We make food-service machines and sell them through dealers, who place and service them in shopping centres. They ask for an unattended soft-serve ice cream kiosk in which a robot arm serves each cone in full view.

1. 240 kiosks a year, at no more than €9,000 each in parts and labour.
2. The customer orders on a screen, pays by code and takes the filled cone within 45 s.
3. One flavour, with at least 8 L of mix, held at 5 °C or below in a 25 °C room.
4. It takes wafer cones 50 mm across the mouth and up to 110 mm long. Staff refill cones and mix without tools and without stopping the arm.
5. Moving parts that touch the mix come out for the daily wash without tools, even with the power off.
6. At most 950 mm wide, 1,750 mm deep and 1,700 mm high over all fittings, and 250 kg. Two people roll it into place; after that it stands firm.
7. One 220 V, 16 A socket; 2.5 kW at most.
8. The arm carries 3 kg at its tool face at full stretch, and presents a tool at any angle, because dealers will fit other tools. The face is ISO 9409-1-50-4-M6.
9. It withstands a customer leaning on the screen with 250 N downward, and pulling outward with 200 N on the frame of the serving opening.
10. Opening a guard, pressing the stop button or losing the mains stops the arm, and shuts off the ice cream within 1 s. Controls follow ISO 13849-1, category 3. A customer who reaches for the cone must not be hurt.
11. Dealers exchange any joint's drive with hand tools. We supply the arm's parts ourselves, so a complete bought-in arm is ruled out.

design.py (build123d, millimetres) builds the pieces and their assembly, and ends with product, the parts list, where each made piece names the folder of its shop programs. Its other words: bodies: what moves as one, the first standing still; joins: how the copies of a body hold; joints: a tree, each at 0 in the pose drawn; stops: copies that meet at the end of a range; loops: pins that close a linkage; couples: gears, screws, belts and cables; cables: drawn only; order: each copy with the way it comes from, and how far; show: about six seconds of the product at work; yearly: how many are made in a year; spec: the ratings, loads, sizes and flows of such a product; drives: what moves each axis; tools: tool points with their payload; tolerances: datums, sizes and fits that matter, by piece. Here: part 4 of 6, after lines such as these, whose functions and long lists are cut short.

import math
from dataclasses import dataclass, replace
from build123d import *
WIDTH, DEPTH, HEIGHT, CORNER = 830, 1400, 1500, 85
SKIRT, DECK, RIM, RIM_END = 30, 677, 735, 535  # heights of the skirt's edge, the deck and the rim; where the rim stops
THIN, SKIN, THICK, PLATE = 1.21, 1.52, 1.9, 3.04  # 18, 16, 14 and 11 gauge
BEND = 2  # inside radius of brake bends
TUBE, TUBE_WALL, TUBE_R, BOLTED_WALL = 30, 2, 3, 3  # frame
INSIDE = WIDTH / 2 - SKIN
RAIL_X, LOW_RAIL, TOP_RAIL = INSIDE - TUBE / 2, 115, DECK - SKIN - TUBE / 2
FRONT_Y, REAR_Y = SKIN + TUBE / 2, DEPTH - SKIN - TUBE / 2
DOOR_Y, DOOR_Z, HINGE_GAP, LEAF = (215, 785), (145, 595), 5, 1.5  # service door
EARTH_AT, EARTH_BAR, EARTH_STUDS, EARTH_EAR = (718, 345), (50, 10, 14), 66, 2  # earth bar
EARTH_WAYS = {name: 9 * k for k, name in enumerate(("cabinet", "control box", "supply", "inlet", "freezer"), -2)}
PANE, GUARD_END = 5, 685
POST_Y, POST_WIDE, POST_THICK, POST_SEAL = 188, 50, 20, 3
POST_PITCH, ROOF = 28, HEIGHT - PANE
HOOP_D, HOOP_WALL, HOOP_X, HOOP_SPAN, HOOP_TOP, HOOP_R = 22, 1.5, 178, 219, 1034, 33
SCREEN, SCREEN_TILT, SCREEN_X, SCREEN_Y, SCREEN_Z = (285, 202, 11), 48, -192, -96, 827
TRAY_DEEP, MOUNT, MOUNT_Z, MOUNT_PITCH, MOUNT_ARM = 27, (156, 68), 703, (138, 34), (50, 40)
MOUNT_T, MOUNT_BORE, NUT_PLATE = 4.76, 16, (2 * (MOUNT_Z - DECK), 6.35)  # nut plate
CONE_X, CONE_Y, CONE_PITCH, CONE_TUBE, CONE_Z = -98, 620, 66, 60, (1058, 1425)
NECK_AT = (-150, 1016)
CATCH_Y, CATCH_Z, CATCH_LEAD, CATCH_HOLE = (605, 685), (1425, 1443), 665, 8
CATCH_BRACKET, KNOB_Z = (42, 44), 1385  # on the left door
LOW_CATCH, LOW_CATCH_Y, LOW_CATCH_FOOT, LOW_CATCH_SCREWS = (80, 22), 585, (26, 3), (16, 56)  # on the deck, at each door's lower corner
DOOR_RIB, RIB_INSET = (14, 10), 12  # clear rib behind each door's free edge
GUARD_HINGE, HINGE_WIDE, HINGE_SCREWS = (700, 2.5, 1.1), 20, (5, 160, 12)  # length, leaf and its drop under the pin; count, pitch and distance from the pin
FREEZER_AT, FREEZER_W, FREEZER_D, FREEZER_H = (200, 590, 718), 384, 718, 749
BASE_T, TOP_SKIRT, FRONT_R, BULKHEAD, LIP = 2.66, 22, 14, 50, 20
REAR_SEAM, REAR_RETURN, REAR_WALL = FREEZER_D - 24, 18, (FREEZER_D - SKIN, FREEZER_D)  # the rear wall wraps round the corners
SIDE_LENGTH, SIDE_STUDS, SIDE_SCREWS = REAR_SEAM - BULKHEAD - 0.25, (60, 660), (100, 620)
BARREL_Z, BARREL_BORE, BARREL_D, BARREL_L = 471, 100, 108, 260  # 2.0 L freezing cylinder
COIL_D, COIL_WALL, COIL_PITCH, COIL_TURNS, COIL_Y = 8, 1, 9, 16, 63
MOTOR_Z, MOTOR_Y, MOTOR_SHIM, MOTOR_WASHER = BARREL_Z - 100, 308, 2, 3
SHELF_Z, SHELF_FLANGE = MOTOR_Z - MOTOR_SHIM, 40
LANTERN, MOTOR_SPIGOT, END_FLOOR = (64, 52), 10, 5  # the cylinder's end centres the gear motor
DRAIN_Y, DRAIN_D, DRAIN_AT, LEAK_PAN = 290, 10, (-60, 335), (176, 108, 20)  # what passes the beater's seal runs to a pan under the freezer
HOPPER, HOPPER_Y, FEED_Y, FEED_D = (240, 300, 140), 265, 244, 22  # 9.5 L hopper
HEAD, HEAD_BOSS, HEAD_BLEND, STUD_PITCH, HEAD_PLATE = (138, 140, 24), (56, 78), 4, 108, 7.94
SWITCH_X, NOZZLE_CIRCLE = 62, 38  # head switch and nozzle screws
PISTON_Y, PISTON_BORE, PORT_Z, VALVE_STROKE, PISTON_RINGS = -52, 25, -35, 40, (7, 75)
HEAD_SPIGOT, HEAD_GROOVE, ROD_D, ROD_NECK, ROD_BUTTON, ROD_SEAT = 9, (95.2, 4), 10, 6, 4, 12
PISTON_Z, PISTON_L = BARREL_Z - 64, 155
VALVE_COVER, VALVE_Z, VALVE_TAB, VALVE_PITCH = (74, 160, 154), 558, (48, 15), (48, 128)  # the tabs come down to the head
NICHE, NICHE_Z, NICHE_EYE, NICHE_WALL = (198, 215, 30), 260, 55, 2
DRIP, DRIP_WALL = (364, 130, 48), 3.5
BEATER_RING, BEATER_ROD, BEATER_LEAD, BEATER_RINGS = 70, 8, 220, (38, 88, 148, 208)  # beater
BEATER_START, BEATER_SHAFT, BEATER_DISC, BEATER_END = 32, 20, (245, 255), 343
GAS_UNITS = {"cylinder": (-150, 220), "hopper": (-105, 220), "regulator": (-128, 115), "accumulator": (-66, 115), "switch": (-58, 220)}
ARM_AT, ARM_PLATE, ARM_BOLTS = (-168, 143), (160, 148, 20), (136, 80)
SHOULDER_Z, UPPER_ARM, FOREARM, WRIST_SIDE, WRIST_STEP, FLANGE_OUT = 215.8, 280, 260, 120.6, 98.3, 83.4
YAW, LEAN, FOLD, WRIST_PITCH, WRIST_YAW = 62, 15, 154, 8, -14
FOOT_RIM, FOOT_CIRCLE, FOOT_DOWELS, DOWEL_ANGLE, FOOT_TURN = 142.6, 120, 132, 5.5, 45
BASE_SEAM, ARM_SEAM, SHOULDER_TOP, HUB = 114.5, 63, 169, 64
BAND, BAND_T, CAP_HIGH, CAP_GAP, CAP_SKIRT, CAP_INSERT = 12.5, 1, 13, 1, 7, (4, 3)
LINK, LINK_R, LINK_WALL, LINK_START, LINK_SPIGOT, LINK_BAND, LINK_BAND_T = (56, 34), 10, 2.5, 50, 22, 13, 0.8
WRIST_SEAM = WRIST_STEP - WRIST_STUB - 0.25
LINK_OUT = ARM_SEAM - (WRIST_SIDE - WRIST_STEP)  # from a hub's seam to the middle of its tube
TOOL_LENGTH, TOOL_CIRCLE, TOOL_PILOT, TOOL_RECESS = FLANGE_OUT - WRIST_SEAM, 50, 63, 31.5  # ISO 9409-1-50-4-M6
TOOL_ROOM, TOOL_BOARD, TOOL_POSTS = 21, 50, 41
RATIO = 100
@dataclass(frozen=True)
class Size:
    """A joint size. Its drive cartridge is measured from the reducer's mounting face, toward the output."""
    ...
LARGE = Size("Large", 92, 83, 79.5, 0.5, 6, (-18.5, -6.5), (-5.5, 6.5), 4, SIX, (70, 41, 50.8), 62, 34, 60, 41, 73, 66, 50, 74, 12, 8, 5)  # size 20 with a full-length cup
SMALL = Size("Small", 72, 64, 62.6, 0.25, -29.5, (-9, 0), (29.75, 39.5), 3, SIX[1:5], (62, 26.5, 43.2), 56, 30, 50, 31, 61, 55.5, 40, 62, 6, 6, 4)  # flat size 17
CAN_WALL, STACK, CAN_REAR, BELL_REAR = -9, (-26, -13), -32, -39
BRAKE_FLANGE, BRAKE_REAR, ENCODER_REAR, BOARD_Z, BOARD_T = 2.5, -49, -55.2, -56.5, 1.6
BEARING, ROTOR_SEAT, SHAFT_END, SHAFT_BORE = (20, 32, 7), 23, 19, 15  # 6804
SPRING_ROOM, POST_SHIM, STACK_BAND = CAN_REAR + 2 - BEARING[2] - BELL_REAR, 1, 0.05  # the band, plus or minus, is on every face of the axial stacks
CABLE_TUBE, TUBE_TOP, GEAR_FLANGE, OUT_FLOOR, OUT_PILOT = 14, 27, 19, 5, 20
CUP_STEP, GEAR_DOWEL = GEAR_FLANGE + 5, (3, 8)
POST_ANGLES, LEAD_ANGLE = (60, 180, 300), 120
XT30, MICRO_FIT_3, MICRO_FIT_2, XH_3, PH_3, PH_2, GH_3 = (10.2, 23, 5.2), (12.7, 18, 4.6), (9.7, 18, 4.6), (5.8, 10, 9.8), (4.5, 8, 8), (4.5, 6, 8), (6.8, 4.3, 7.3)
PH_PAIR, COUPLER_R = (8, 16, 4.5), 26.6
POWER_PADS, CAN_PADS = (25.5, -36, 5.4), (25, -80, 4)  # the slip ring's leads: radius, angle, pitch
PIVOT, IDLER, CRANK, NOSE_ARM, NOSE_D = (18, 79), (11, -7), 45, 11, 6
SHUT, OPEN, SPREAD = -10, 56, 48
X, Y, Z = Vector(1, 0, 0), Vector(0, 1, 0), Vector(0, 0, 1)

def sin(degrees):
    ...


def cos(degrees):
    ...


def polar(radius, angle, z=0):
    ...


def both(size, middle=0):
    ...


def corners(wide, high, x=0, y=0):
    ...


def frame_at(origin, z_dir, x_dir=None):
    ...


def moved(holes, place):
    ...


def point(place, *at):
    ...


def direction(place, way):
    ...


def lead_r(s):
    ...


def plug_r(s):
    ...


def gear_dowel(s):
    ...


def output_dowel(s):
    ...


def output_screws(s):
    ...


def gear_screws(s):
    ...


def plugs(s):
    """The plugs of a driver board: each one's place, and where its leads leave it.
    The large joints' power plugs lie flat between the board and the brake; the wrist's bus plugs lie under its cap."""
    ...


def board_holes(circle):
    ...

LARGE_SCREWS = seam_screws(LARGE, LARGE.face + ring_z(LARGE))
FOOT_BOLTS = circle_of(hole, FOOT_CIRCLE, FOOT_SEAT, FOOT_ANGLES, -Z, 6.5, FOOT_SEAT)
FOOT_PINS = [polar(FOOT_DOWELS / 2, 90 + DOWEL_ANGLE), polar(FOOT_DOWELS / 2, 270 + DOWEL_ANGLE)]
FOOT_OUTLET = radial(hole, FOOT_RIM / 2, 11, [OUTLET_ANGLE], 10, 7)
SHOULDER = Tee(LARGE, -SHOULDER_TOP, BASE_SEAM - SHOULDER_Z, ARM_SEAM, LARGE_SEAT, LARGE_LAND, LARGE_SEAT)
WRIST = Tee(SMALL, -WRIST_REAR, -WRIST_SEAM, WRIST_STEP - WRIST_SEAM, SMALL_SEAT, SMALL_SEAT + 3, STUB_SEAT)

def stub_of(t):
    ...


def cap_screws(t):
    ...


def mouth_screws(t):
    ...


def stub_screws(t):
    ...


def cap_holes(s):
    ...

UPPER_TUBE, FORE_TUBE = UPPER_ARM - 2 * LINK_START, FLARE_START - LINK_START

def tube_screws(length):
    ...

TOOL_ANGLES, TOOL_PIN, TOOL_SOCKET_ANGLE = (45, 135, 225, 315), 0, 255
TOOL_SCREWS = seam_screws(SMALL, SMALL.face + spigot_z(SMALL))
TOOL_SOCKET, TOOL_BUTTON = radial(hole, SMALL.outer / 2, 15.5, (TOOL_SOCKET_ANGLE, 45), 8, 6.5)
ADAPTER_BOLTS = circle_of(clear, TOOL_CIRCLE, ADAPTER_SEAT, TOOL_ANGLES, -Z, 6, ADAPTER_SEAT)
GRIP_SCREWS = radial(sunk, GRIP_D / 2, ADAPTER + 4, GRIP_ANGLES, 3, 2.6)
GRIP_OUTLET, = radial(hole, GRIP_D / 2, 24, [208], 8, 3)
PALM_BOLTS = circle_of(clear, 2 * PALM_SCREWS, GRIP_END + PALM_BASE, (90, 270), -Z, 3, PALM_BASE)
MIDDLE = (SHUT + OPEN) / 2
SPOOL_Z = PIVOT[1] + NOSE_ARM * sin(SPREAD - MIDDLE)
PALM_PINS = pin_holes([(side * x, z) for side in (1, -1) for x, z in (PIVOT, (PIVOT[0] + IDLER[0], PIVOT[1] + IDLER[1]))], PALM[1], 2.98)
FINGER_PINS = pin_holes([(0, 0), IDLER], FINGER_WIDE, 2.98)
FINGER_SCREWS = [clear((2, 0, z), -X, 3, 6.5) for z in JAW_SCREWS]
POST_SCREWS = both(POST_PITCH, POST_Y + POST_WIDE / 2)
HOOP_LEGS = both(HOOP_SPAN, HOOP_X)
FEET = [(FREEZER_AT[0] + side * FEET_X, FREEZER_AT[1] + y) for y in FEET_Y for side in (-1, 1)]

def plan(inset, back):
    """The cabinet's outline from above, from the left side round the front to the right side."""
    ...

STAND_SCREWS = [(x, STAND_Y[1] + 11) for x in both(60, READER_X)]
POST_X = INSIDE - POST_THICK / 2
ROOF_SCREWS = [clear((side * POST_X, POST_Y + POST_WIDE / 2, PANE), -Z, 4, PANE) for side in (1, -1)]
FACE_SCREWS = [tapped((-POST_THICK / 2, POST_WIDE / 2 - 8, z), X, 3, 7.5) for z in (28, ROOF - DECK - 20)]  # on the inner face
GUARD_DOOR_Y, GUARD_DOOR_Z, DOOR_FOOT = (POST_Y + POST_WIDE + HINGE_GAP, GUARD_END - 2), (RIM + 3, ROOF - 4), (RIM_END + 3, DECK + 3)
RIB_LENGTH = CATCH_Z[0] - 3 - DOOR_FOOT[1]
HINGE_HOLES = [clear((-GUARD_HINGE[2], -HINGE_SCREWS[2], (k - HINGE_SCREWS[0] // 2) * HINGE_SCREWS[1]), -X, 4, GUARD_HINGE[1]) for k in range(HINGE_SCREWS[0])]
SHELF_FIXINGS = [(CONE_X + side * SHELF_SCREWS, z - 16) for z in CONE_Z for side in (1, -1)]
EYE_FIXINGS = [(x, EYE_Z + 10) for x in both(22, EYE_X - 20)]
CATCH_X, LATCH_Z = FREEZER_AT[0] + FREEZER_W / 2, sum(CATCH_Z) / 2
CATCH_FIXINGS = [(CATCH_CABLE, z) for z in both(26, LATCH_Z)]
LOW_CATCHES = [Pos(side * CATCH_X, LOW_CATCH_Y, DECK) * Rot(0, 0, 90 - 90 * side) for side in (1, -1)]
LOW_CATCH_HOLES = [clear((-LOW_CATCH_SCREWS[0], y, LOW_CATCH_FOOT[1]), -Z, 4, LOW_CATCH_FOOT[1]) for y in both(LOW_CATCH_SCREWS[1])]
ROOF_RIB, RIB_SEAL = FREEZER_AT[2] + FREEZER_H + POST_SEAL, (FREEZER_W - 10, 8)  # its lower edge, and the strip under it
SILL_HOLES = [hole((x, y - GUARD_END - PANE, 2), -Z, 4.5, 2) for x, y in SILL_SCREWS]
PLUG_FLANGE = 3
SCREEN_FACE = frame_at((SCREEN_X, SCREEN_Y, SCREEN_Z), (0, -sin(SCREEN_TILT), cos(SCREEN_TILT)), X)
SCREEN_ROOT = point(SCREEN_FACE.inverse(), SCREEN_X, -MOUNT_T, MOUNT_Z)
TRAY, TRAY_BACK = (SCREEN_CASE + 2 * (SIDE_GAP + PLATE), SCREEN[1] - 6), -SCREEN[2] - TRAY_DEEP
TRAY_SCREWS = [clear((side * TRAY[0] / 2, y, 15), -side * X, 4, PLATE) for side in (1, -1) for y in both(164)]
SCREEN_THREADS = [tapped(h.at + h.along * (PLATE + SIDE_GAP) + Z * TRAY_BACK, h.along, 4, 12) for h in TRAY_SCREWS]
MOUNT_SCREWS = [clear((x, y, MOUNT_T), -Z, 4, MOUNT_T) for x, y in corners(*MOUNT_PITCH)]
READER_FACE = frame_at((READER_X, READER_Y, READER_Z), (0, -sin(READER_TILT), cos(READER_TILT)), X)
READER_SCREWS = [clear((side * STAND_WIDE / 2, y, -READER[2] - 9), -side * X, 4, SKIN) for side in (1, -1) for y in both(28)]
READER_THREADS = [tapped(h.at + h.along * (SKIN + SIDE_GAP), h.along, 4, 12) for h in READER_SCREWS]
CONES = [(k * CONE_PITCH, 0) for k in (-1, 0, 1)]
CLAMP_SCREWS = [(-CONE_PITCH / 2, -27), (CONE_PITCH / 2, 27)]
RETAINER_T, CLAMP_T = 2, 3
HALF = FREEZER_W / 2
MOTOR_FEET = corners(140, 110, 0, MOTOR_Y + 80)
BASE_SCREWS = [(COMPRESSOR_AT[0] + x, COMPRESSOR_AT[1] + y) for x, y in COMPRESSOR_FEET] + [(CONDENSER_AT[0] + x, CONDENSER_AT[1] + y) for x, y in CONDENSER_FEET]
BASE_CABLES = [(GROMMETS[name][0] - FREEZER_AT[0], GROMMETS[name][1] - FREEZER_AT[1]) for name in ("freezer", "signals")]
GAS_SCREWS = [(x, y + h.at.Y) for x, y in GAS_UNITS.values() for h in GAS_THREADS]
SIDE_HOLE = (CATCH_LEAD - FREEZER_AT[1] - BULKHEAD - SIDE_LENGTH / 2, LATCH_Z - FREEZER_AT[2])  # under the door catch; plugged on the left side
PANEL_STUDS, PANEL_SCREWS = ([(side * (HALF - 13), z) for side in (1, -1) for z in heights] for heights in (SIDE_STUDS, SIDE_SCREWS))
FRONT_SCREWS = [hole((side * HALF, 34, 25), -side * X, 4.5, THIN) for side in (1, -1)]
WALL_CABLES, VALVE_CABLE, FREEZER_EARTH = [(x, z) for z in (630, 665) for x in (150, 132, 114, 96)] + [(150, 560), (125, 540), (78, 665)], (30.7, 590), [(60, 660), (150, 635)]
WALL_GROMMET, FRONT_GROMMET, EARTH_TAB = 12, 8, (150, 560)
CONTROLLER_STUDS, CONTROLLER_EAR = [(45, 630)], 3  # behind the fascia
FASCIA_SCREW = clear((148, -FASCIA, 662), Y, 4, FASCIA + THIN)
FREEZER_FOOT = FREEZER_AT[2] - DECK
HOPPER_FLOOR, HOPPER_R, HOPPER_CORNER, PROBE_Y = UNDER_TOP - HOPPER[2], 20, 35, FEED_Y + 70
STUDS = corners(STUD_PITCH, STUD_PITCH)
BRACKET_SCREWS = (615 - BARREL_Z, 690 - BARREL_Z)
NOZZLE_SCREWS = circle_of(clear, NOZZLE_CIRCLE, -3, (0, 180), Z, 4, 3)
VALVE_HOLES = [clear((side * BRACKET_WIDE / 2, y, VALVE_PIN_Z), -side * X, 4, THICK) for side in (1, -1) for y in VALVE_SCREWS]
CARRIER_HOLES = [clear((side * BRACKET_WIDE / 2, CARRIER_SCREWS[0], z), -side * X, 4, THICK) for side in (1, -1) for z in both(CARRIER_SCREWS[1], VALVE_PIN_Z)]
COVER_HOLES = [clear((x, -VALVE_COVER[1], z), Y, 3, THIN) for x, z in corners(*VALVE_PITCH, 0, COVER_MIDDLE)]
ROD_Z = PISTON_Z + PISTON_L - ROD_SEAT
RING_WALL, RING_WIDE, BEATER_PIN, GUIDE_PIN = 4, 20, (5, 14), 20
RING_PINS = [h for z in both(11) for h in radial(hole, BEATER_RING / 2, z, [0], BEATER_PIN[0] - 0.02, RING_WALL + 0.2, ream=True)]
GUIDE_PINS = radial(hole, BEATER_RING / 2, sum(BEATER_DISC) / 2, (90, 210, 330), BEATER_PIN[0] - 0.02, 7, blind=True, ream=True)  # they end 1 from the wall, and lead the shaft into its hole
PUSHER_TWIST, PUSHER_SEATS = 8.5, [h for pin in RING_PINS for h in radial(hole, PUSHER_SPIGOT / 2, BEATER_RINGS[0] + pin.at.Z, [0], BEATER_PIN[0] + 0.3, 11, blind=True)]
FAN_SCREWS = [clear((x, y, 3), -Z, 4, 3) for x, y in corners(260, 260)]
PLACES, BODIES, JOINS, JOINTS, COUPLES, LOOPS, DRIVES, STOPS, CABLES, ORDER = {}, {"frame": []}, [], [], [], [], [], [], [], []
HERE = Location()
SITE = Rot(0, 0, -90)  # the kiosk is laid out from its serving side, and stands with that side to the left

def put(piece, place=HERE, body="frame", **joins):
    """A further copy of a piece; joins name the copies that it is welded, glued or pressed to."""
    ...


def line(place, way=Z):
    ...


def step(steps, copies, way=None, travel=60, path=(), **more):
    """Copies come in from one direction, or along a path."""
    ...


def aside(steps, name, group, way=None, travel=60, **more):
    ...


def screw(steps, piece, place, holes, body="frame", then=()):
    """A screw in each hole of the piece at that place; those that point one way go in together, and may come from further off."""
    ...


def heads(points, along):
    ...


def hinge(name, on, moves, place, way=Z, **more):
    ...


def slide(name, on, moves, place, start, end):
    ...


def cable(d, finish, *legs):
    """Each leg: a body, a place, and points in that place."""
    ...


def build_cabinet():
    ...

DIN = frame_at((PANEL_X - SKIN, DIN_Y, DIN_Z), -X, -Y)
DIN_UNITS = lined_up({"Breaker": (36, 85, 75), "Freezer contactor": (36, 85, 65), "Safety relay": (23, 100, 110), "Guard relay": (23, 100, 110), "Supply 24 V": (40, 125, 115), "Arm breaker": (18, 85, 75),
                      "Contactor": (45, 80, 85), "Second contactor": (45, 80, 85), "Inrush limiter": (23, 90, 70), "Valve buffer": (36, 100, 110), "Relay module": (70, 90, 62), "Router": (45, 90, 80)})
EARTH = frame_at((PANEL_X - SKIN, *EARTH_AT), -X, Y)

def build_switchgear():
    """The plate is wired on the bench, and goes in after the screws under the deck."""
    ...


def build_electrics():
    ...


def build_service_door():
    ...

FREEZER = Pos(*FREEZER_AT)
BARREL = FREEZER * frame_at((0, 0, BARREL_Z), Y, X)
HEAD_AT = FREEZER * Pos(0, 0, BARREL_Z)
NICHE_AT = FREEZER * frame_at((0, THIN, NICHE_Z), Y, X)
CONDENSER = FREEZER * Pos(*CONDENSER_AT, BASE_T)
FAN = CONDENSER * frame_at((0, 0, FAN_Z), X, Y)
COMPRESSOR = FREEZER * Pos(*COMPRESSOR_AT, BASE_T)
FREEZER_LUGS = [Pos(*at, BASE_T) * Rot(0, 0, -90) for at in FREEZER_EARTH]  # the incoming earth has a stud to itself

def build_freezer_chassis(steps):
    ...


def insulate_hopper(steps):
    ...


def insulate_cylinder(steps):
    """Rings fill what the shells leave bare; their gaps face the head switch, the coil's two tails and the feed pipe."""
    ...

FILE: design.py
def build_beater(steps):
    beater = []
    shaft = step(beater, put("Beater shaft", BARREL, "beater"))
    rods = [put("Beater rod", BARREL * Pos(0, 0, BEATER_START) * Rot(0, 0, a), "beater", weld=shaft) for a in (0, 180)]
    step(beater, rods, -Y, 240)
    seats = [BARREL * Pos(0, 0, z) * Rot(0, 0, 90 - 360 * (z - BEATER_START) / BEATER_LEAD) for z in BEATER_RINGS]
    rings = [step(beater, put("Beater ring", seat, "beater", weld=rods), -Y, 240) for seat in seats[::-1]][::-1]
    for h in moved(GUIDE_PINS, BARREL):  # all pins are pressed in and sealed by a weld
        step(beater, put("Guide pin", frame_at(h.at - h.along * ((BARREL_BORE - BEATER_RING) / 2 - 1), h.along), "beater", press=shaft), -h.along, 20)
    for seat, ring in zip(seats, rings):
        outward, start = direction(seat, X), BEATER_RING / 2 - (BEATER_PIN[1] if ring == rings[0] else RING_WALL)
        step(beater, [put("Beater pin", seat * frame_at((start, 0, h.at.Z), X), "beater", press=ring) for h in RING_PINS], outward, 30)
        if ring != rings[0]:
            step(beater, [put("Scraper cushion", seat * frame_at(h.at, X), "beater") for h in RING_PINS], outward, 30)  # 5 high when free, 4 fitted
            step(beater, put("Scraper", seat * Rot(180, 0, 0), "beater"), outward, 40)
    step(beater, put("End pusher", seats[0] * Pos(0, 0, -BEATER_RINGS[0]), "beater", snap=["Beater pin-1", "Beater pin-2"]), -Y, 30, turn={**line(BARREL), "angle": -PUSHER_TWIST})
    step(beater, put("Beater seal", BARREL, "beater", press=shaft), Y, 100)
    aside(steps, "beater", beater, -Y, 350)
    hinge("beater", "frame", "beater", BARREL * Pos(0, 0, MOTOR_Y + 20))
    DRIVES.append({"joint": "beater", "by": ["Gear motor-1", "Gear motor output-1"], "rated": 24, "peak": 48, "speed": 1200})


def build_head(steps):
    head, piston, top, spout = [], [], FREEZER * Pos(0, PISTON_Y, PISTON_Z), HEAD_AT * Pos(0, PISTON_Y, -HEAD[1] / 2)
    step(steps, [put("Head stud", HEAD_AT * frame_at((x, THIN + HEAD_PLATE, z), Y), glue="Head plate-1") for x, z in STUDS], -Y, 70)  # thread lock
    door = step(head, put("Head", HEAD_AT))
    step(head, put("Head O-ring", BARREL * Pos(0, 0, HEAD_SPIGOT / 2)), in_place="opened")
    step(head, put("Idler", BARREL * Pos(0, 0, HEAD_SPIGOT), press=door), Y, 30)
    step(head, put("Head magnet", HEAD_AT * frame_at((SWITCH_X, 0, 0), Y)), Y, 20)
    step(head, put("Nozzle", spout), -Z, 20)
    screw(head, "Panel screw", spout, NOZZLE_SCREWS)
    step(piston, put("Piston", top, "valve"))
    step(piston, [put("Piston O-ring", top * Pos(0, 0, z), "valve") for z in PISTON_RINGS], in_place="opened")
    aside(head, "piston", piston, Z, 150)
    step(steps, put("Valve bracket", FREEZER), -Y)
    screw(steps, "Panel screw", HEAD_AT, heads([(0, -THICK, z) for z in BRACKET_SCREWS], Y))
    step(steps, [put("Valve actuator", FREEZER), put("Valve rod", FREEZER * Pos(0, PISTON_Y, ROD_Z), "valve")], Z, 200)
    screw(steps, "Panel screw", FREEZER, VALVE_HOLES)
    step(steps, put("Cover carrier", FREEZER), -Y)
    screw(steps, "Panel screw", FREEZER, CARRIER_HOLES)
    cover = []
    face = step(cover, put("Cover front", FREEZER))
    step(cover, [put("Valve cover", FREEZER * Pos(x, 0, 0), weld=face) for x in both(VALVE_COVER[0] - THIN)], Y)
    aside(steps, "valve cover", cover, -Y, 170)
    screw(steps, "Cover screw", FREEZER, COVER_HOLES)
    aside(steps, "head", head, path=[(0, -75, 0), (0, 0, -20), (0, -120, 0)])  # under the valve cover, as after each wash
    step(steps, [put("Star nut", HEAD_AT * frame_at((x, -HEAD[2], z), -Y, X)) for x, z in STUDS], -Y, 40)
    slide("draw valve", "frame", "valve", top, 0, VALVE_STROKE)
    DRIVES.append({"joint": "draw valve", "by": ["Valve actuator-1", "Valve rod-1"], "rated": 200, "peak": 300, "speed": 60})

def build_freezer():
    steps = []
    build_freezer_chassis(steps)
    for angle in (0, 180):
        step(steps, put("Insulating shell", BARREL * Pos(0, 0, COIL_Y) * Rot(0, 0, angle), glue="Evaporator coil-1"), polar(1, angle), 220)
    step(steps, put("Level probe", FREEZER * Pos(0, PROBE_Y, HOPPER_FLOOR + THIN), glue="Hopper trough-1"), Z, 180)
    insulate_hopper(steps)
    insulate_cylinder(steps)
    step(steps, put("Shelf grommet", FREEZER * Pos(0, DRAIN_Y, SHELF_Z), snap="Motor shelf-1"), path=[(0, 0, 10), (320, 0, 0)])
    step(steps, put("Drain nipple", FREEZER * Pos(0, DRAIN_Y, BARREL_Z - LANTERN[0] / 2)), path=[(0, 0, -15), (320, 0, 0)])
    step(steps, [put("Gear motor", FREEZER), put("Gear motor output", BARREL, "beater")], path=[(0, 15, 0), (320, 0, 0)])
    step(steps, [put("Motor shim", FREEZER * Pos(x, y, SHELF_Z)) for x, y in MOTOR_FEET], X, 320)  # peeled to the gap that the spigot leaves
    step(steps, [put("Motor washer", FREEZER * Pos(x, y, SHELF_Z - THICK - MOTOR_WASHER)) for x, y in MOTOR_FEET], path=[(0, 0, -50), (-320, 0, 0)])
    screw(steps, "Frame screw", FREEZER, heads([(x, y, SHELF_Z - THICK - MOTOR_WASHER) for x, y in MOTOR_FEET], Z), then=[(0, 0, -40), (-320, 0, 0)])
    step(steps, [put("Base grommet", FREEZER * Pos(*at, BASE_T), snap="Freezer base-1") for at in (*BASE_CABLES, DRAIN_AT)], path=[(0, 0, 20), (280, 0, 0)])
    step(steps, [put("Bulkhead grommet", FREEZER * frame_at((x, BULKHEAD - THICK, z), -Y), snap="Bulkhead-1") for x, z in WALL_CABLES + [VALVE_CABLE]], -Y, 20)
    step(steps, [put("Earth lug", FREEZER * place) for place in FREEZER_LUGS], Z, 20)
    screw(steps, "Stud nut", FREEZER, heads([(*at, BASE_T + 1) for at in FREEZER_EARTH], -Z))
    step(steps, put("Compressor", COMPRESSOR), X, 260)
    gas = {name: FREEZER * Pos(*at, BASE_T) for name, at in GAS_UNITS.items()}
    step(steps, [put("Accumulator", gas["accumulator"]), put("Pressure switch", gas["switch"])], -X, 180)
    step(steps, [put("Solenoid valve", gas["cylinder"]), put("Solenoid valve", gas["hopper"]), put("Pressure regulator", gas["regulator"])], -X, 160)
    screw(steps, "Panel screw", FREEZER, heads([(x, y, 0) for x, y in GAS_SCREWS], Z))
    cooler = []
    step(cooler, put("Condenser", CONDENSER))
    step(cooler, put("Filter drier", CONDENSER * Pos(-25, -180, 40), solder="Condenser-1"), -Y)
    step(cooler, [put("Fan frame", FAN), put("Fan impeller", FAN, "fan")], X)
    screw(cooler, "Panel screw", FAN, FAN_SCREWS)
    aside(steps, "condenser", cooler, -X, 160)
    screw(steps, "Frame screw", FREEZER, heads([(x, y, 0) for x, y in BASE_SCREWS], Z))
    hinge("fan", "frame", "fan", FAN * Pos(0, 0, 25))
    DRIVES.append({"joint": "fan", "by": ["Fan frame-1", "Fan impeller-1"], "rated": 0.1, "peak": 0.2, "speed": 7800})
    for side in (1, -1):  # each hooks on two studs, swings in and is screwed from behind, so that it comes off alone
        step(steps, put("Freezer side", FREEZER * frame_at((side * HALF, BULKHEAD + SIDE_LENGTH / 2, 0), side * X, side * Y)),
             turn={**line(FREEZER * Pos(side * (HALF - BEND - THIN), BULKHEAD, 0)), "angle": -2.5 * side}, path=[(0, 10, 0), (side * 60, 0, 0)])
    screw(steps, "Sheet screw", FREEZER, heads([(x, REAR_SEAM + SKIN, z) for x, z in PANEL_SCREWS], -Y))
    step(steps, put("Blanking plug", FREEZER * frame_at((-HALF, BULKHEAD + SIDE_LENGTH / 2 - SIDE_HOLE[0], SIDE_HOLE[1]), -X), snap="Freezer side-2"), -X, 20)
    step(steps, put("Head switch", HEAD_AT * frame_at((SWITCH_X, THIN, 0), Y), glue="Head plate-1"), -Y, 40)  # thread lock
    front = []
    panel = step(front, put("Freezer front", FREEZER))
    step(front, [put("Clinch stud", FREEZER * frame_at((x, 0, z), Y), press=panel) for x, z in CONTROLLER_STUDS], -Y, 20)
    step(front, put("Earth tab", FREEZER * frame_at((EARTH_TAB[0], THIN, EARTH_TAB[1]), Y, X), weld=panel), Y)
    step(front, put("Front grommet", FREEZER * frame_at((VALVE_CABLE[0], THIN, VALVE_CABLE[1]), Y), snap=panel), Y, 20)
    step(front, [put("Niche", NICHE_AT, glue=panel), put("Freezer controller", FREEZER)], Y)
    screw(front, "Stud nut", FREEZER, heads([(x, THIN + CONTROLLER_EAR, z) for x, z in CONTROLLER_STUDS], -Y))
    step(front, [put("Keypad fascia", FREEZER, glue=panel), put("Spout photocell", NICHE_AT * frame_at((0, -NICHE_EYE, NICHE[2]), -Z), glue="Niche-1")], -Y)
    screw(front, "Panel screw", FREEZER, [FASCIA_SCREW])
    aside(steps, "front", front, path=[(0, -100, 0), (0, 0, 30), (0, -120, 0)])
    screw(steps, "Sheet screw", FREEZER, FRONT_SCREWS)
    build_beater(steps)
    build_head(steps)
    step(steps, put("Feed tube", FREEZER * Pos(0, FEED_Y, HOPPER_FLOOR + THIN), rests="Feed pipe-1"), Z, 190)
    lid, over = [], FREEZER * Pos(0, HOPPER_Y, FREEZER_H + 11) * Rot(0, 180, 0)
    step(lid, put("Hopper lid", over, rests="Freezer top-1"))
    step(lid, put("Lid guide", over * Pos(0, 0, THIN), weld="Hopper lid-1"), -Z)
    step(lid, put("Lid knob", over * Rot(0, 180, 0), weld="Hopper lid-1"), Z)
    aside(steps, "lid", lid, Z)
    aside(ORDER, "freezer", steps, Z, 120)
    bolt_from_below(FEET)
    step(ORDER, put("Leak pan", FREEZER * Pos(*DRAIN_AT, -FREEZER_FOOT), rests="Deck-1"), -X, 300)
    tray = FREEZER * Pos(0, -DRIP[1] / 2 - 0.5, BASE_T)
    step(ORDER, put("Drip tray", tray * Pos(0, 0, DRIP[2]) * Rot(0, 180, 0), rests="Freezer base-1"), Z, 100)
    step(ORDER, put("Drip grid", tray * Pos(0, 0, DRIP_WALL), rests="Drip tray-1"), Z, 100)


def bolt_from_below(points):
    """Through the service opening."""
    for row in sorted({y for _, y in points}):
        screw(ORDER, "Frame screw", HERE, heads([(x, y, DECK - SKIN - BOLTED_WALL) for x, y in points if y == row], Z), then=[(0, 0, -90), (0, sum(DOOR_Y) / 2 - row, 0), (-900, 0, 0)])


def fit_low_catches():
    for place in LOW_CATCHES:
        step(ORDER, put("Lower catch", place), Z)
        screw(ORDER, "Sheet screw", place, LOW_CATCH_HOLES)


def cushioned(unit, place, holes):
    """The steps that stick a rubber washer round each of a case's threads."""
    steps = []
    step(steps, unit)
    for h in moved(holes, place):
        step(steps, put("Side washer", frame_at(h.at, -h.along), glue=unit[0]), -h.along, 10)
    return steps


def build_reader():
    step(ORDER, put("Reader stand"), Z, 130)
    screw(ORDER, "Sheet screw", HERE, heads([(x, y, DECK + SKIN) for x, y in STAND_SCREWS], -Z))
    reader = [put("Code reader", READER_FACE), put("Reader bezel", READER_FACE), put("Reader window", READER_FACE * Pos(-10, 0, -2))]
    aside(ORDER, "reader", cushioned(reader, READER_FACE, READER_THREADS), path=[direction(READER_FACE, Z) * 20, (0, 0, 150)])
    screw(ORDER, "Panel screw", READER_FACE, READER_SCREWS)


def build_front():
    """Hoop, posts, guard and screen."""
    hoop = []
    step(hoop, put("Hoop", Pos(HOOP_X, FRONT_Y, DECK + PLUG_FLANGE)))
    step(hoop, [put("Hoop plug", Pos(x, FRONT_Y, DECK), weld="Hoop-1") for x in HOOP_LEGS], -Z, 30)
    aside(ORDER, "hoop", hoop, Z, 150)
    stands = [Pos(side * POST_X, POST_Y + POST_WIDE / 2, DECK) * Rot(0, 0, 90 - 90 * side) for side in (1, -1)]
    posts = step(ORDER, [put(name, place) for name, place in zip(("Guard post", "Left guard post"), stands)], Z, 80)
    for place in stands:
        screw(ORDER, "Cover screw", place, FACE_SCREWS)
    bolt_from_below([(x, FRONT_Y) for x in HOOP_LEGS] + [(side * RAIL_X, y) for side in (1, -1) for y in POST_SCREWS])
    seals = [put("Post seal", frame_at((side * POST_X, POST_Y, (DECK + ROOF) / 2), -Y, X), glue=post) for side, post in zip((1, -1), posts)]
    step(ORDER, seals, Z, 80)
    rim, skins = [Vector(*p, (DECK + RIM) / 2) for p in plan(SKIN, POST_Y)], ["Left skin-1", *["Front skin-1"] * 3, "Right skin-1"]
    tapes = step(ORDER, [put("Guard tape", frame_at((a + b) / 2, Z.cross(b - a), b - a), glue=skin) for a, b, skin in zip(rim, rim[1:], skins)], Z)
    step(ORDER, put("Guard front", glue=tapes + seals), Z, 400)
    mount = []
    step(mount, put("Screen plate", frame_at((SCREEN_X, 0, MOUNT_Z), -Y, X)))
    step(mount, put("Screen arm", SCREEN_FACE * Pos(SCREEN_ROOT), weld="Screen plate-1"), -Y)
    step(mount, put("Screen tray", SCREEN_FACE * Pos(0, 0, TRAY_BACK), weld="Screen arm-1"), direction(SCREEN_FACE, Z))
    aside(ORDER, "screen mount", mount, -Y)
    screw(ORDER, "Screen screw", frame_at((SCREEN_X, 0, MOUNT_Z), -Y, X), MOUNT_SCREWS)
    step(ORDER, put("Mount bush", frame_at((SCREEN_X, SKIN + NUT_PLATE[1], MOUNT_Z), Y), glue="Screen nut plate-1"), Y, 20)
    step(ORDER, put("Tray grommet", SCREEN_FACE * Pos(0, SCREEN_ROOT.Y, TRAY_BACK + PLATE), snap="Screen tray-1"), direction(SCREEN_FACE, Z), 40)
    screen = [put("Touchscreen", SCREEN_FACE), put("Screen glass", SCREEN_FACE * Pos(0, 0, -1.5), glue="Touchscreen-1")]
    aside(ORDER, "screen", cushioned(screen, SCREEN_FACE, SCREEN_THREADS), direction(SCREEN_FACE, Z))
    screw(ORDER, "Screen screw", SCREEN_FACE * Pos(0, 0, TRAY_BACK), TRAY_SCREWS)


def close_guard():
    """Cone tubes on the rear pane, roof and side doors."""
    rack, lower, behind = [], Pos(CONE_X, CONE_Y, CONE_Z[0]), GUARD_END + PANE
    pane = step(rack, put("Rear pane", Pos(0, GUARD_END, 0)))
    step(rack, put("Rib seal", Pos(FREEZER_AT[0], GUARD_END + PANE / 2, ROOF_RIB - POST_SEAL), glue=pane), -Z)
    step(rack, put("Cone shelf", lower), -Y)
    step(rack, put("Cone retainer", lower), Z)
    step(rack, put("Cone clamp", lower * Pos(0, 0, RETAINER_T)), Z)
    screw(rack, "Sheet screw", lower, heads([(x, y, RETAINER_T + CLAMP_T) for x, y in CLAMP_SCREWS], -Z))
    step(rack, [put("Cone tube", lower * Pos(x, y, RETAINER_T), glue="Cone clamp-1") for x, y in CONES], Z)
    step(rack, put("Cone guide", Pos(CONE_X, CONE_Y, CONE_Z[1])), Z, 100)
    step(rack, put("Photocell plate", Pos(0, GUARD_END, 0)), -Y)
    screw(rack, "Neck screw", HERE, heads([(NECK_AT[0], GUARD_END - SKIN, NECK_AT[1])], Y))
    screw(rack, "Stud nut", HERE, heads([(NECK_AT[0], behind, NECK_AT[1])], -Y))
    step(rack, put("Cone photocell", Pos(sum(x for x, _ in EYE_FIXINGS) / 2, GUARD_END - SKIN, EYE_FIXINGS[0][1])), -Y)
    bracket = step(rack, put("Catch bracket"), -Y)
    for name, fixings in (("Sheet screw", SHELF_FIXINGS + CATCH_FIXINGS), ("Photocell screw", EYE_FIXINGS)):
        screw(rack, name, HERE, heads([(x, behind, z) for x, z in fixings], -Y))
    step(ORDER, put("Pane sill", Pos(0, behind, DECK), glue=pane), Z)  # foam tape, drawn with no thickness
    screw(ORDER, "Sheet screw", Pos(0, behind, DECK), SILL_HOLES)
    aside(ORDER, "cone rack", rack, Z, 840)
    step(ORDER, put("Guard roof", Pos(0, 0, ROOF), glue=["Guard front-1", pane]), Z)  # solvent cement
    screw(ORDER, "Panel screw", Pos(0, 0, ROOF), ROOF_SCREWS)
    lid = []
    cover = step(lid, put("Cone lid", Pos(CONE_X, CONE_Y, HEIGHT), rests="Guard roof-1"))
    step(lid, put("Cone lid guide", Pos(CONE_X, CONE_Y, HEIGHT - CLAMP_T), glue=cover), -Z)
    aside(ORDER, "cone lid", lid, Z)
    for k, (side, name, wall) in enumerate(((1, "right door", "Freezer side-1"), (-1, "left door", bracket)), 1):
        inside, high, latch = INSIDE - PANE, sum(GUARD_DOOR_Z) / 2, (sum(CATCH_Y) / 2, LATCH_Z)
        pivot = Pos(side * (INSIDE + sum(GUARD_HINGE[1:])), POST_Y + POST_WIDE + HINGE_GAP / 2, high) * Rot(0, 90 - 90 * side, 0)
        step(ORDER, put("Door catch", frame_at((side * CATCH_X, *latch), side * X, Y), glue=wall), side * X)
        door = []
        leaf = step(door, put("Guard door", Pos(side * (inside + PANE / 2), 0, 0), name))
        rib = (side * (inside - DOOR_RIB[0] / 2), GUARD_DOOR_Y[1] - RIB_INSET, DOOR_FOOT[1] + RIB_LENGTH / 2)
        step(door, put("Door rib", frame_at(rib, -Y, X), name, glue=leaf), -side * X)  # solvent cement
        strikers = step(door, [put("Door striker", frame_at((side * inside, *at), -side * X, Y), name, glue=leaf) for at in (latch, (LOW_CATCH_Y, DECK + LOW_CATCH[1] / 2))], -side * X)
        step(door, [put("Guard hinge", pivot), put("Guard hinge leaf", pivot, name, glue=leaf)], side * X)  # solvent cement
        if side < 0:  # the right door is pulled by its rear edge, which stands clear of the freezer
            step(door, put("Door knob", frame_at((-INSIDE, latch[0], KNOB_Z), -X), name, glue=leaf), -X)  # solvent cement
        aside(ORDER, name, door, side * X)
        screw(ORDER, "Hinge screw", pivot, HINGE_HOLES)  # with a nylon patch: liquid thread lock would craze the leaf
        hinge(name, "frame", name, pivot, -Z, range=[0, 180], holds_by=[strikers[0], f"Door catch-{k}"])


# The arm's frames: z is each drive's output direction; a "fixed" frame lies on the motor's side, an "out" frame on the other.
ARM = Pos(*ARM_AT, DECK + ARM_PLATE[2])
FOOT = ARM * Rot(0, 0, FOOT_TURN)
TURRET = ARM * Rot(0, 0, YAW)
UP_ARM, DOWN_ARM, DOWN_WRIST = (Vector(sin(a), 0, cos(a)) for a in (LEAN, LEAN + FOLD, 180 + WRIST_PITCH))
TOOL_WAY = DOWN_WRIST.cross(-Y) * -cos(WRIST_YAW) + Y * sin(WRIST_YAW)
AT_SHOULDER = Vector(0, ARM_SEAM, SHOULDER_Z)
AT_ELBOW = AT_SHOULDER + UP_ARM * UPPER_ARM
AT_WRIST = AT_ELBOW + DOWN_ARM * FOREARM + Y * (WRIST_SEAM - LINK_OUT)
AT_TWIST = AT_WRIST + Y * (WRIST_STEP - WRIST_SEAM) + DOWN_WRIST * WRIST_SEAM
AT_HAND = AT_TWIST + DOWN_WRIST * (WRIST_STEP - WRIST_SEAM) + TOOL_WAY * WRIST_SEAM


@dataclass(frozen=True)
class Axle:
    name: str
    size: Size
    fixed: Location
    out: Location
    motor_body: str
    out_body: str


def axle(name, size, at, way, fixed, out, *bodies):
    return Axle(name, size, TURRET * frame_at(at, way, fixed), TURRET * frame_at(at, way, out), *bodies)


AXLES = [axle("base", LARGE, Z * BASE_SEAM, Z, polar(1, FOOT_TURN - YAW), Y, "frame", "turret"),
         axle("shoulder", LARGE, AT_SHOULDER, -Y, UP_ARM, Z, "upper arm", "turret"),
         axle("elbow", LARGE, AT_ELBOW, -Y, -UP_ARM, DOWN_ARM, "upper arm", "forearm"),
         axle("wrist 1", SMALL, AT_WRIST, Y, -DOWN_ARM, DOWN_WRIST, "forearm", "wrist"),
         axle("wrist 2", SMALL, AT_TWIST, DOWN_WRIST, -Y, TOOL_WAY, "wrist", "hand"),
         axle("wrist 3", SMALL, AT_HAND, TOOL_WAY, -DOWN_WRIST, TOOL_WAY.cross(DOWN_WRIST), "hand", "flange")]
FLIP = Rot(180, 0, 0)
BOARD = Pos(0, 0, BOARD_Z) * FLIP
GRIPPER = AXLES[5].out * Pos(0, 0, TOOL_LENGTH)
CUP_TOP = LARGE.face + LARGE.gear[1] + OUT_FLOOR
# Power and CAN couplers on two output flanges: under the shoulder cap they join the base's and the shoulder's slip rings, at the elbow its slip ring and the forearm's harness.
SHOULDER_COUPLERS = [AXLES[1].out * Pos(COUPLER_R, 0, CUP_TOP + z) for z in (0, XT30[2])]
ELBOW_COUPLERS = [AXLES[2].out * Rot(0, 0, angle) * Pos(COUPLER_R, 0, CUP_TOP) for angle in (90, -90)]


def build_cartridge(a):
    """The steps that build one joint's drive; it also lists the joint, its rotor and its leads."""
    s, steps, rotor, large = a.size, [], a.name + " rotor", a.size is LARGE
    fixed, out = a.fixed * Pos(0, 0, s.face), a.out * Pos(0, 0, s.face)
    front, rear = direction(fixed, Z), direction(fixed, -Z)

    def part(name, place=fixed, body=a.motor_body, **joins):
        return put(name.replace("*", s.name), place, body, **joins)

    def bearing(z, shaft):
        return [part("Bearing outer ring", fixed * Pos(0, 0, z)), part("Bearing inner ring", fixed * Pos(0, 0, z), rotor, press=shaft)]

    can = step(steps, part("* motor can"))
    stator = step(steps, part("* stator", glue=can), rear)
    shaft_steps = []
    shaft = step(shaft_steps, part("Rotor shaft", body=rotor))
    magnets = step(shaft_steps, part("* rotor", body=rotor, glue=shaft), rear)
    step(shaft_steps, bearing(CAN_WALL, shaft), front)
    step(shaft_steps, bearing(CAN_REAR + 2 - BEARING[2], shaft), rear)
    aside(steps, rotor, shaft_steps, rear)
    bell = step(steps, part("* end bell"), rear)
    # The spring is 3.9 high when free and 0.9 when solid. In a room of 1.85 to 2.4 it holds the front bearing on its lip with 164 to 120 N;
    # a back-driven wave generator pulls the other way with 82 N at most.
    step(steps, part("Wave spring", fixed * Pos(0, 0, BELL_REAR)), rear)
    step(steps, [part("* brake"), part("* brake disc", body=rotor, glue=shaft)], rear)  # retaining compound
    step(steps, part("Lead sleeve", fixed * Pos(polar(lead_r(s) - 0.5, LEAD_ANGLE)), glue=bell), rear)
    # The shims are picked by depth gauge, from the brake's flange to the reducer's stop for the cable tube. Once the encoder rings are on, a shim is changed
    # if its post's top doesn't stand 1.3 +-0.05 above them, so that the sensors stand 0.4 +-0.1 off their rings.
    posts = [fixed * frame_at(polar(s.posts / 2, k, BELL_REAR - BRAKE_FLANGE), -Z, polar(1, k + 30)) for k in POST_ANGLES]
    step(steps, [part("Post shim", place) for place in posts], rear)
    step(steps, [part("Board post", place * Pos(0, 0, POST_SHIM)) for place in posts], rear)
    step(steps, part("Reducer dowel", fixed * Pos(gear_dowel(s) - Z * GEAR_DOWEL[1] / 2), press=can), front)
    gear = [part("* circular spline"), part("* output bearing"), part("* wave generator", body=rotor, glue=shaft), part("* flexspline", out, a.out_body), part("* output ring", out, a.out_body)]
    step(steps, gear, front)
    screw(steps, "Reducer screw", fixed, gear_screws(s), a.motor_body)
    if not large:
        step(steps, part("* lip seal", fixed * Pos(0, 0, s.gear[1] + 0.3), press=f"Wrist housing-{AXLES.index(a) - 2}"), front)
    cup = []
    flange = step(cup, part("* output flange", out, a.out_body))
    step(cup, part("Reducer dowel", out * Pos(output_dowel(s) + Z * (OUT_FLOOR - GEAR_DOWEL[1])), a.out_body, press=flange), front)
    if large:
        step(cup, part("* lip seal", out * Pos(0, 0, s.spigot[0]), a.out_body, press=flange), rear)
    aside(steps, a.name + " flange", cup, front)
    screw(steps, "Large output screw" if large else "Output screw", out, output_screws(s), a.out_body)
    tube = step(steps, part("Cable tube", out, a.out_body, press=gear[4]), rear, 110)
    step(steps, part("Motor encoder ring", body=rotor, glue=shaft), rear)  # held flush with the output ring while it cures
    step(steps, part("Output encoder ring", out, a.out_body, press=tube), rear)
    step(steps, [part("Slip ring brush", out, a.out_body), part("Slip ring core")], rear)
    board, fitted, sockets = fixed * BOARD, [], plugs(s)
    bare = step(fitted, part("* driver board", board))
    for name, (place, _) in sockets.items():
        step(fitted, part(name, board * place, solder=bare), direction(board * place, Z), 20)
    aside(steps, a.name + " board", fitted, rear)
    screw(steps, "Board screw", board, board_holes(s.posts), a.motor_body)

    carried = a.name == "shoulder"  # its motor rides on the link that it moves
    bodies = (a.out_body, a.motor_body) if carried else (a.motor_body, a.out_body)
    hinge(a.name, *bodies, fixed * Pos(0, 0, s.gear[1] - 6.5), -Z if carried else Z, **({"range": ELBOW_RANGE} if a.name == "elbow" else {}))
    hinge(rotor, a.motor_body, rotor, fixed * Pos(0, 0, sum(STACK) / 2))
    COUPLES.append({"follows": rotor, "drive": a.name, "ratio": -RATIO, "between": [gear[2], gear[3]], "unit": True})
    # Through 100:1 at 70% the motors give 53 and 18 N m for good; the reducers bear 52 and 16, and 107 and 37 at peak.
    DRIVES.append({"joint": a.name, "by": [stator, magnets], "rated": 52 if large else 11, "peak": 82 if large else 28, "speed": 180, "brake": True})
    lead, (motor, motor_end) = lead_r(s) - 0.5, sockets[s.name + " motor plug"]
    way = [polar(lead, LEAD_ANGLE, z) for z in (STACK[0] - 3, CAN_REAR - 3, BELL_REAR - BRAKE_FLANGE - 0.5)]
    way += [point(BOARD * motor, at) for at in ((1, -6, 10.5), (2, -15, 10), (2, -18, 6), (0.5, -14, 2.6))] * large + [point(BOARD, motor_end)]
    for k, colour in enumerate(("red", "yellow", "blue")):  # the three phases
        cable(1.4, colour + " rubber", (a.motor_body, fixed, *(at + polar(0.9, 120 * k) for at in way)))
    for angle in both(4, -LEAD_ANGLE):  # brake coil
        cable(1.2, "blue rubber", (a.motor_body, fixed, *(polar(r, angle, z) for r, z in ((s.brake / 2, -44), (plug_r(s) - 2, -44.5), (plug_r(s), BOARD_Z + PH_2[2])))))
    for d, (radius, angle, pitch), colours in ((2, POWER_PADS, ("red", "black")), (0.9, CAN_PADS, ("yellow", "green"))):  # from the slip ring's core; 48 V on 1.1 mm2 in PTFE
        for side, colour in zip((1, -1), colours):
            cable(d, colour + " rubber", (a.motor_body, board * Rot(0, 0, angle) * Pos(0, 0, BOARD_T), (1.5, side * d / 2, 0), (6, side * d / 2, 4), (radius - 4, side * pitch / 2, 4), (radius, side * pitch / 2, 0)))
    return steps


ELBOW_RANGE = [-9, 2 * FOLD + 9]  # until the wrist meets the shoulder; the other five turn without end, where the kiosk leaves room


def build_link(steps, name, start, body, hub):
    """A tube, bonded on the hub at start."""
    place = start * Pos(LINK_START, 0, -LINK_OUT)
    tube = step(steps, put(name, place, body, glue=hub), direction(start, X))
    return tube, place


def close_tee(steps, t, place, body):
    name, cap = ("Shoulder" if t is SHOULDER else "Wrist"), place * Pos(0, 0, t.rear - CAP_GAP) * FLIP
    step(steps, put(name + " gasket", cap, body), direction(place, -Z), 20)
    lid = []
    shell = step(lid, put(name + " cap", cap, body))
    for h in moved(cap_holes(t.size), cap):
        step(lid, put("Cap insert", frame_at(h.at, h.along), body, press=shell), -h.along, 10)
    aside(steps, body + " cap", lid, direction(place, -Z), 20)
    screw(steps, "Short seam screw", place, cap_screws(t), body)


def band(steps, place, body, housing):
    # these are cut to their fitted size and held by an adhesive that peels for service
    step(steps, put("Joint band", place * Pos(0, 0, -LARGE.gap - BAND), body, glue=housing), in_place="opened")


def build_arm():
    base, shoulder, elbow, *wrists = AXLES
    step(ORDER, put("Arm plate", Pos(*ARM_AT, DECK)), Z, 100)
    bolt_from_below(corners(*ARM_BOLTS, *ARM_AT))
    step(ORDER, [put("Foot dowel", FOOT * Pos(p - Z * 6.5), press="Arm plate-1") for p in FOOT_PINS], Z, 20)
    steps = []
    foot = step(steps, put("Foot", FOOT))
    outlet = moved(FOOT_OUTLET, FOOT)[0]
    step(steps, put("Cable bush", frame_at(outlet.at, -outlet.along), glue=foot), -outlet.along, 20)
    aside(steps, "base drive", build_cartridge(base), Z, 80)
    screw(steps, "Large seam screw", base.fixed, LARGE_SCREWS)
    band(steps, base.fixed, "frame", foot)
    aside(ORDER, "foot", steps, Z, 100)
    screw(ORDER, "Foot screw", FOOT, FOOT_BOLTS)

    steps, turret = [], base.out * FLIP
    housing = step(steps, put("Shoulder housing", turret, "turret"))
    upper = []
    hubs = [put("Link hub", a.fixed, "upper arm") for a in (shoulder, elbow)]
    step(upper, hubs[0])
    tube, place = build_link(upper, "Upper arm tube", shoulder.fixed, "upper arm", hubs)
    step(upper, hubs[1], direction(shoulder.fixed, X))
    screw(upper, "Short seam screw", place, tube_screws(UPPER_TUBE), "upper arm")
    step(upper, [put("Link band", place * Pos(x, 0, 0), "upper arm", glue=tube) for x in (0, UPPER_TUBE - LINK_BAND)], in_place="opened")
    for a, hub in zip((shoulder, elbow), hubs):
        aside(upper, a.name + " drive", build_cartridge(a), direction(a.fixed, Z), 80)
        screw(upper, "Large seam screw", a.fixed, LARGE_SCREWS, "upper arm")
        band(upper, a.fixed, "upper arm", hub)
    aside(steps, "upper arm", upper, direction(shoulder.fixed, -Z), 70)
    screw(steps, "Large seam screw", turret, stub_screws(SHOULDER), "turret")
    band(steps, turret * stub_of(SHOULDER), "turret", housing)
    aside(ORDER, "shoulder", steps, Z, 70)
    screw(ORDER, "Large seam screw", turret, mouth_screws(SHOULDER), "turret")
    band(ORDER, turret, "turret", housing)
    coupler = step(ORDER, put("Bus coupler", SHOULDER_COUPLERS[0], "turret", glue="Large output flange-2"), Z, 80)
    step(ORDER, put("CAN coupler", SHOULDER_COUPLERS[1], "turret", glue=coupler), Z, 80)
    close_tee(ORDER, SHOULDER, turret, "turret")

    fore, start = [], elbow.out * FLIP
    hub = step(fore, put("Link hub", start, "forearm"))
    tube, place = build_link(fore, "Forearm tube", start, "forearm", hub)
    down = direction(start, X)
    step(fore, put("Forearm end", frame_at(point(place, FORE_TUBE, 0, 0), down, direction(wrists[0].fixed, Z)), "forearm", glue=tube), down)
    screw(fore, "Short seam screw", place, tube_screws(FORE_TUBE), "forearm")
    step(fore, [put("Link band", place * Pos(x, 0, 0), "forearm", glue=tube) for x in (0, FORE_TUBE - LINK_BAND)], in_place="opened")
    for a in wrists:
        unit = []
        step(unit, put("Wrist housing", a.fixed, a.motor_body))
        aside(unit, a.name + " drive", build_cartridge(a), direction(a.fixed, Z), 110)
        screw(unit, "Small seam screw", a.fixed, mouth_screws(WRIST), a.motor_body)
        aside(fore, a.name, unit, direction(a.fixed, -X), 20)
        screw(fore, "Small seam screw", a.fixed, stub_screws(WRIST), a.motor_body)
        close_tee(fore, WRIST, a.fixed, a.motor_body)  # after the bus is plugged in
    build_tool(fore, wrists[2].out)
    # The forearm's harness is plugged into wrist 1 and hangs 100 out of the hub. It is coupled here, and its spare turn draws back as the forearm goes on.
    step(ORDER, [put(name, place, "forearm", glue="Large output flange-3") for name, place in zip(("Bus coupler", "CAN coupler"), ELBOW_COUPLERS)], direction(start, -Z), 20)
    aside(ORDER, "forearm", fore, direction(start, -Z), 62)
    screw(ORDER, "Large seam screw", start, LARGE_SCREWS, "forearm")
    band(ORDER, start, "forearm", hub)


TOOL_BOARD_AT = Pos(0, 0, TOOL_ROOM - 2) * Rot(0, 0, 30) * FLIP


def plug_at(place, h):
    return place * frame_at(h.at, -h.along)

def build_tool(steps, place):
    tool, front = [], direction(place, Z)
    flange = step(tool, put("Tool flange", place, "flange"))
    seats = moved(board_holes(TOOL_POSTS), TOOL_BOARD_AT)
    step(tool, [put("Board spacer", place * Pos(h.at.X, h.at.Y, TOOL_ROOM - 2), "flange") for h in seats], -front, 30)
    step(tool, put("Tool board", place * TOOL_BOARD_AT, "flange"), -front, 30)
    screw(tool, "Board screw", place, seats, "flange")
    for name, h in (("Tool socket", TOOL_SOCKET), ("Teach button", TOOL_BUTTON)):
        step(tool, put(name, plug_at(place, h), "flange", glue=flange), direction(place, -h.along), 20)
    aside(steps, "tool flange", tool, front, 20)
    screw(steps, "Small seam screw", place, TOOL_SCREWS, "flange")
    mount = []
    adapter = step(mount, put("Gripper adapter", GRIPPER, "flange"))
    step(mount, put("Tool dowel", GRIPPER * Pos(polar(TOOL_CIRCLE / 2, TOOL_PIN, -4.8)), "flange", press=adapter), -front, 20)
    aside(steps, "adapter", mount, front, 20)
    screw(steps, "Adapter screw", GRIPPER, ADAPTER_BOLTS, "flange")
    aside(steps, "gripper", build_gripper(), front, 30)
    screw(steps, "Small seam screw", GRIPPER, GRIP_SCREWS, "flange")


def pins(steps, place, holes, body, into):
    step(steps, [put("Link pin", frame_at(h.at + h.along * (h.depth - 16) / 2, h.along), body, press=into) for h in moved(holes, place)], direction(place, Y), 30)


def build_gripper():
    steps, front, spool = [], direction(GRIPPER, Z), GRIPPER * Pos(0, 0, SPOOL_Z)
    body = step(steps, put("Gripper body", GRIPPER, "flange"))
    step(steps, put("Gripper bush", plug_at(GRIPPER, GRIP_OUTLET), "flange", glue=body), direction(GRIPPER, -GRIP_OUTLET.along), 20)
    step(steps, [put("Gripper actuator", GRIPPER, "flange"), put("Gripper rod", spool, "spool")], -front, 90)
    palm = step(steps, put("Palm", GRIPPER, "flange"), front, 40)
    screw(steps, "Palm screw", GRIPPER, PALM_BOLTS, "flange")
    step(steps, put("Spool", spool, "spool", glue="Gripper rod-1"), front, 30)  # thread lock
    travel = NOSE_ARM * sin(OPEN - MIDDLE)
    slide("grip", "flange", "spool", spool, *both(2 * travel, PIVOT[1] - SPOOL_Z))
    DRIVES.append({"joint": "grip", "by": ["Gripper actuator-1", "Gripper rod-1"], "rated": 330, "peak": 400, "speed": 20})
    for side, hand, holes in (("left", GRIPPER, PALM_PINS[:2]), ("right", GRIPPER * Rot(0, 0, 180), PALM_PINS[2:])):
        root, swing, outward = hand * Pos(PIVOT[0], 0, PIVOT[1]), Rot(0, SPREAD, 0), direction(hand, X)
        idler = root * Pos(IDLER[0], 0, IDLER[1])
        tip = root * Pos(CRANK * sin(SPREAD), 0, CRANK * cos(SPREAD))
        crank, link, finger = (f"{side} {part}" for part in ("crank", "link", "finger"))
        step(steps, put("Finger crank", root * swing, crank), outward, 40)
        step(steps, put("Finger link", idler * swing, link), outward, 40)
        pins(steps, GRIPPER, holes, "flange", palm)
        jaw = []
        fork = step(jaw, put("Finger", tip, finger))
        step(jaw, put("Jaw", tip, finger), -outward, 20)
        screw(jaw, "Jaw screw", tip, FINGER_SCREWS, finger)
        step(jaw, put("Jaw pad", tip, finger, glue=BODIES[finger][1]), -outward, 20)
        aside(steps, finger, jaw, front, 30)
        pins(steps, tip, FINGER_PINS, finger, fork)
        hinge(crank, "flange", crank, root, Y)
        hinge(link, "flange", link, idler, Y)
        hinge(finger, crank, finger, tip, Y)
        LOOPS.append({"between": [link, finger], **line(tip * Pos(IDLER[0], 0, IDLER[1]), Y)})
        LOOPS.append({"between": ["spool", crank], "type": "slot", "along": point(SITE, outward), **line(root * swing * Pos(-NOSE_ARM * cos(MIDDLE), 0, -NOSE_ARM * sin(MIDDLE)), Y)})
    return steps


build_cabinet()
build_electrics()
fit_low_catches()
build_reader()
build_arm()
build_freezer()
build_front()
close_guard()
build_switchgear()
build_service_door()


# Supply rails:
#   220 V, 11 A at most: inlet, 16 A breaker with residual-current trip, then the 48 V supply, the 24 V supply and, through the freezer contactor,
#     the freezer controller (compressor 900 W behind its pressure switch, beater 550 W, fan 45 W, two solenoid valves, level probe.
#     Earth goes to the bar on the electrical plate, and from there, one wire to a terminal, to the 24 V supply, the control box, the cabinet with
#     its door, and the freezer's first stud; its second stud earths its front.
#   48 V, 12.5 A and 25 A for 5 s: supply, 13 A breaker, two contactors in series, inrush limiter (4.8 A into the boards' 586 uF, bypassed after
#     0.1 s), arm cable of 1.5 mm2, then with CAN through each slip ring (16 A) to six
#     driver boards (plugs of 15 A or more) and the tool board. Each driver feeds its motor (at 0.14 N m an ampere the phases carry 5.5 A, and
#     8.5 A at peak, on the large joints; 1.2 and 2.9 A on the wrist) and its brake (0.13 A), and reads its encoders. The bus carries only the
#     power: 3 A with the full load held, 12 A with shoulder and elbow both at rated torque and speed. The controller plans moves within the supply.
#   24 V, 5 A: motion controller, screen, reader, router, both safety relays, the relay module's coils through the guard relay,
#     and its contacts (draw valve, 1.3 A) through the valve buffer.
#   24 V, 1 A: made on the tool board for the gripper, with RS485.
#   54 V, 0.14 A: six 9 V blocks, for the base's brake alone while the release button is held. It passes the button's two contacts in series, a core of
#     the arm cable and the third pin of the base's CAN plug, which CAN leaves free; a diode on the board keeps it off the 48 V bus.
# Stops, each on two channels (ISO 13849-1 category 3): any of the four door switches opens the guard relay, which drops both of the arm's contactors
#   (the brakes close) and the relay module's coils. The stop button or the head switch opens the safety relay, which drops the guard relay and the
#   freezer contactor. Neither relay closes again until the reset button is pressed and let go, nor while a mirror contact shows a welded contactor;
#   both report to the motion controller.
# The draw valve fails shut: it opens only while its relays are pulled in, and at rest their contacts drive it down from the valve buffer until its own
#   limit switch cuts it off. That takes 0.7 s and 20 J of the buffer's 200, after a door, a stop or a mains cut alike. No draw starts on an empty buffer.
# RS485 joins the motion controller to the freezer controller: it starts the beater for each draw, and reads "frozen", "mix low" and "cone there".
def terminal(name, end, shift=0):
    """The point where a lead leaves a rail-mounted unit, and one clear of it."""
    x, _, high, deep = DIN_UNITS[name]
    return [point(DIN, x + shift, end * (high / 2 + out), deep / 2) for out in (0, 45)]


def earth_way(name, end=1):
    """The point where a wire leaves its way in the earth bar, and one clear of it."""
    return [point(EARTH, EARTH_WAYS[name], end * (EARTH_BAR[1] / 2 + out), EARTH_BAR[2] / 2) for out in (0, 22)]


def fixed_cable(d, finish, *points):
    cable(d, finish, ("frame", HERE, *points))
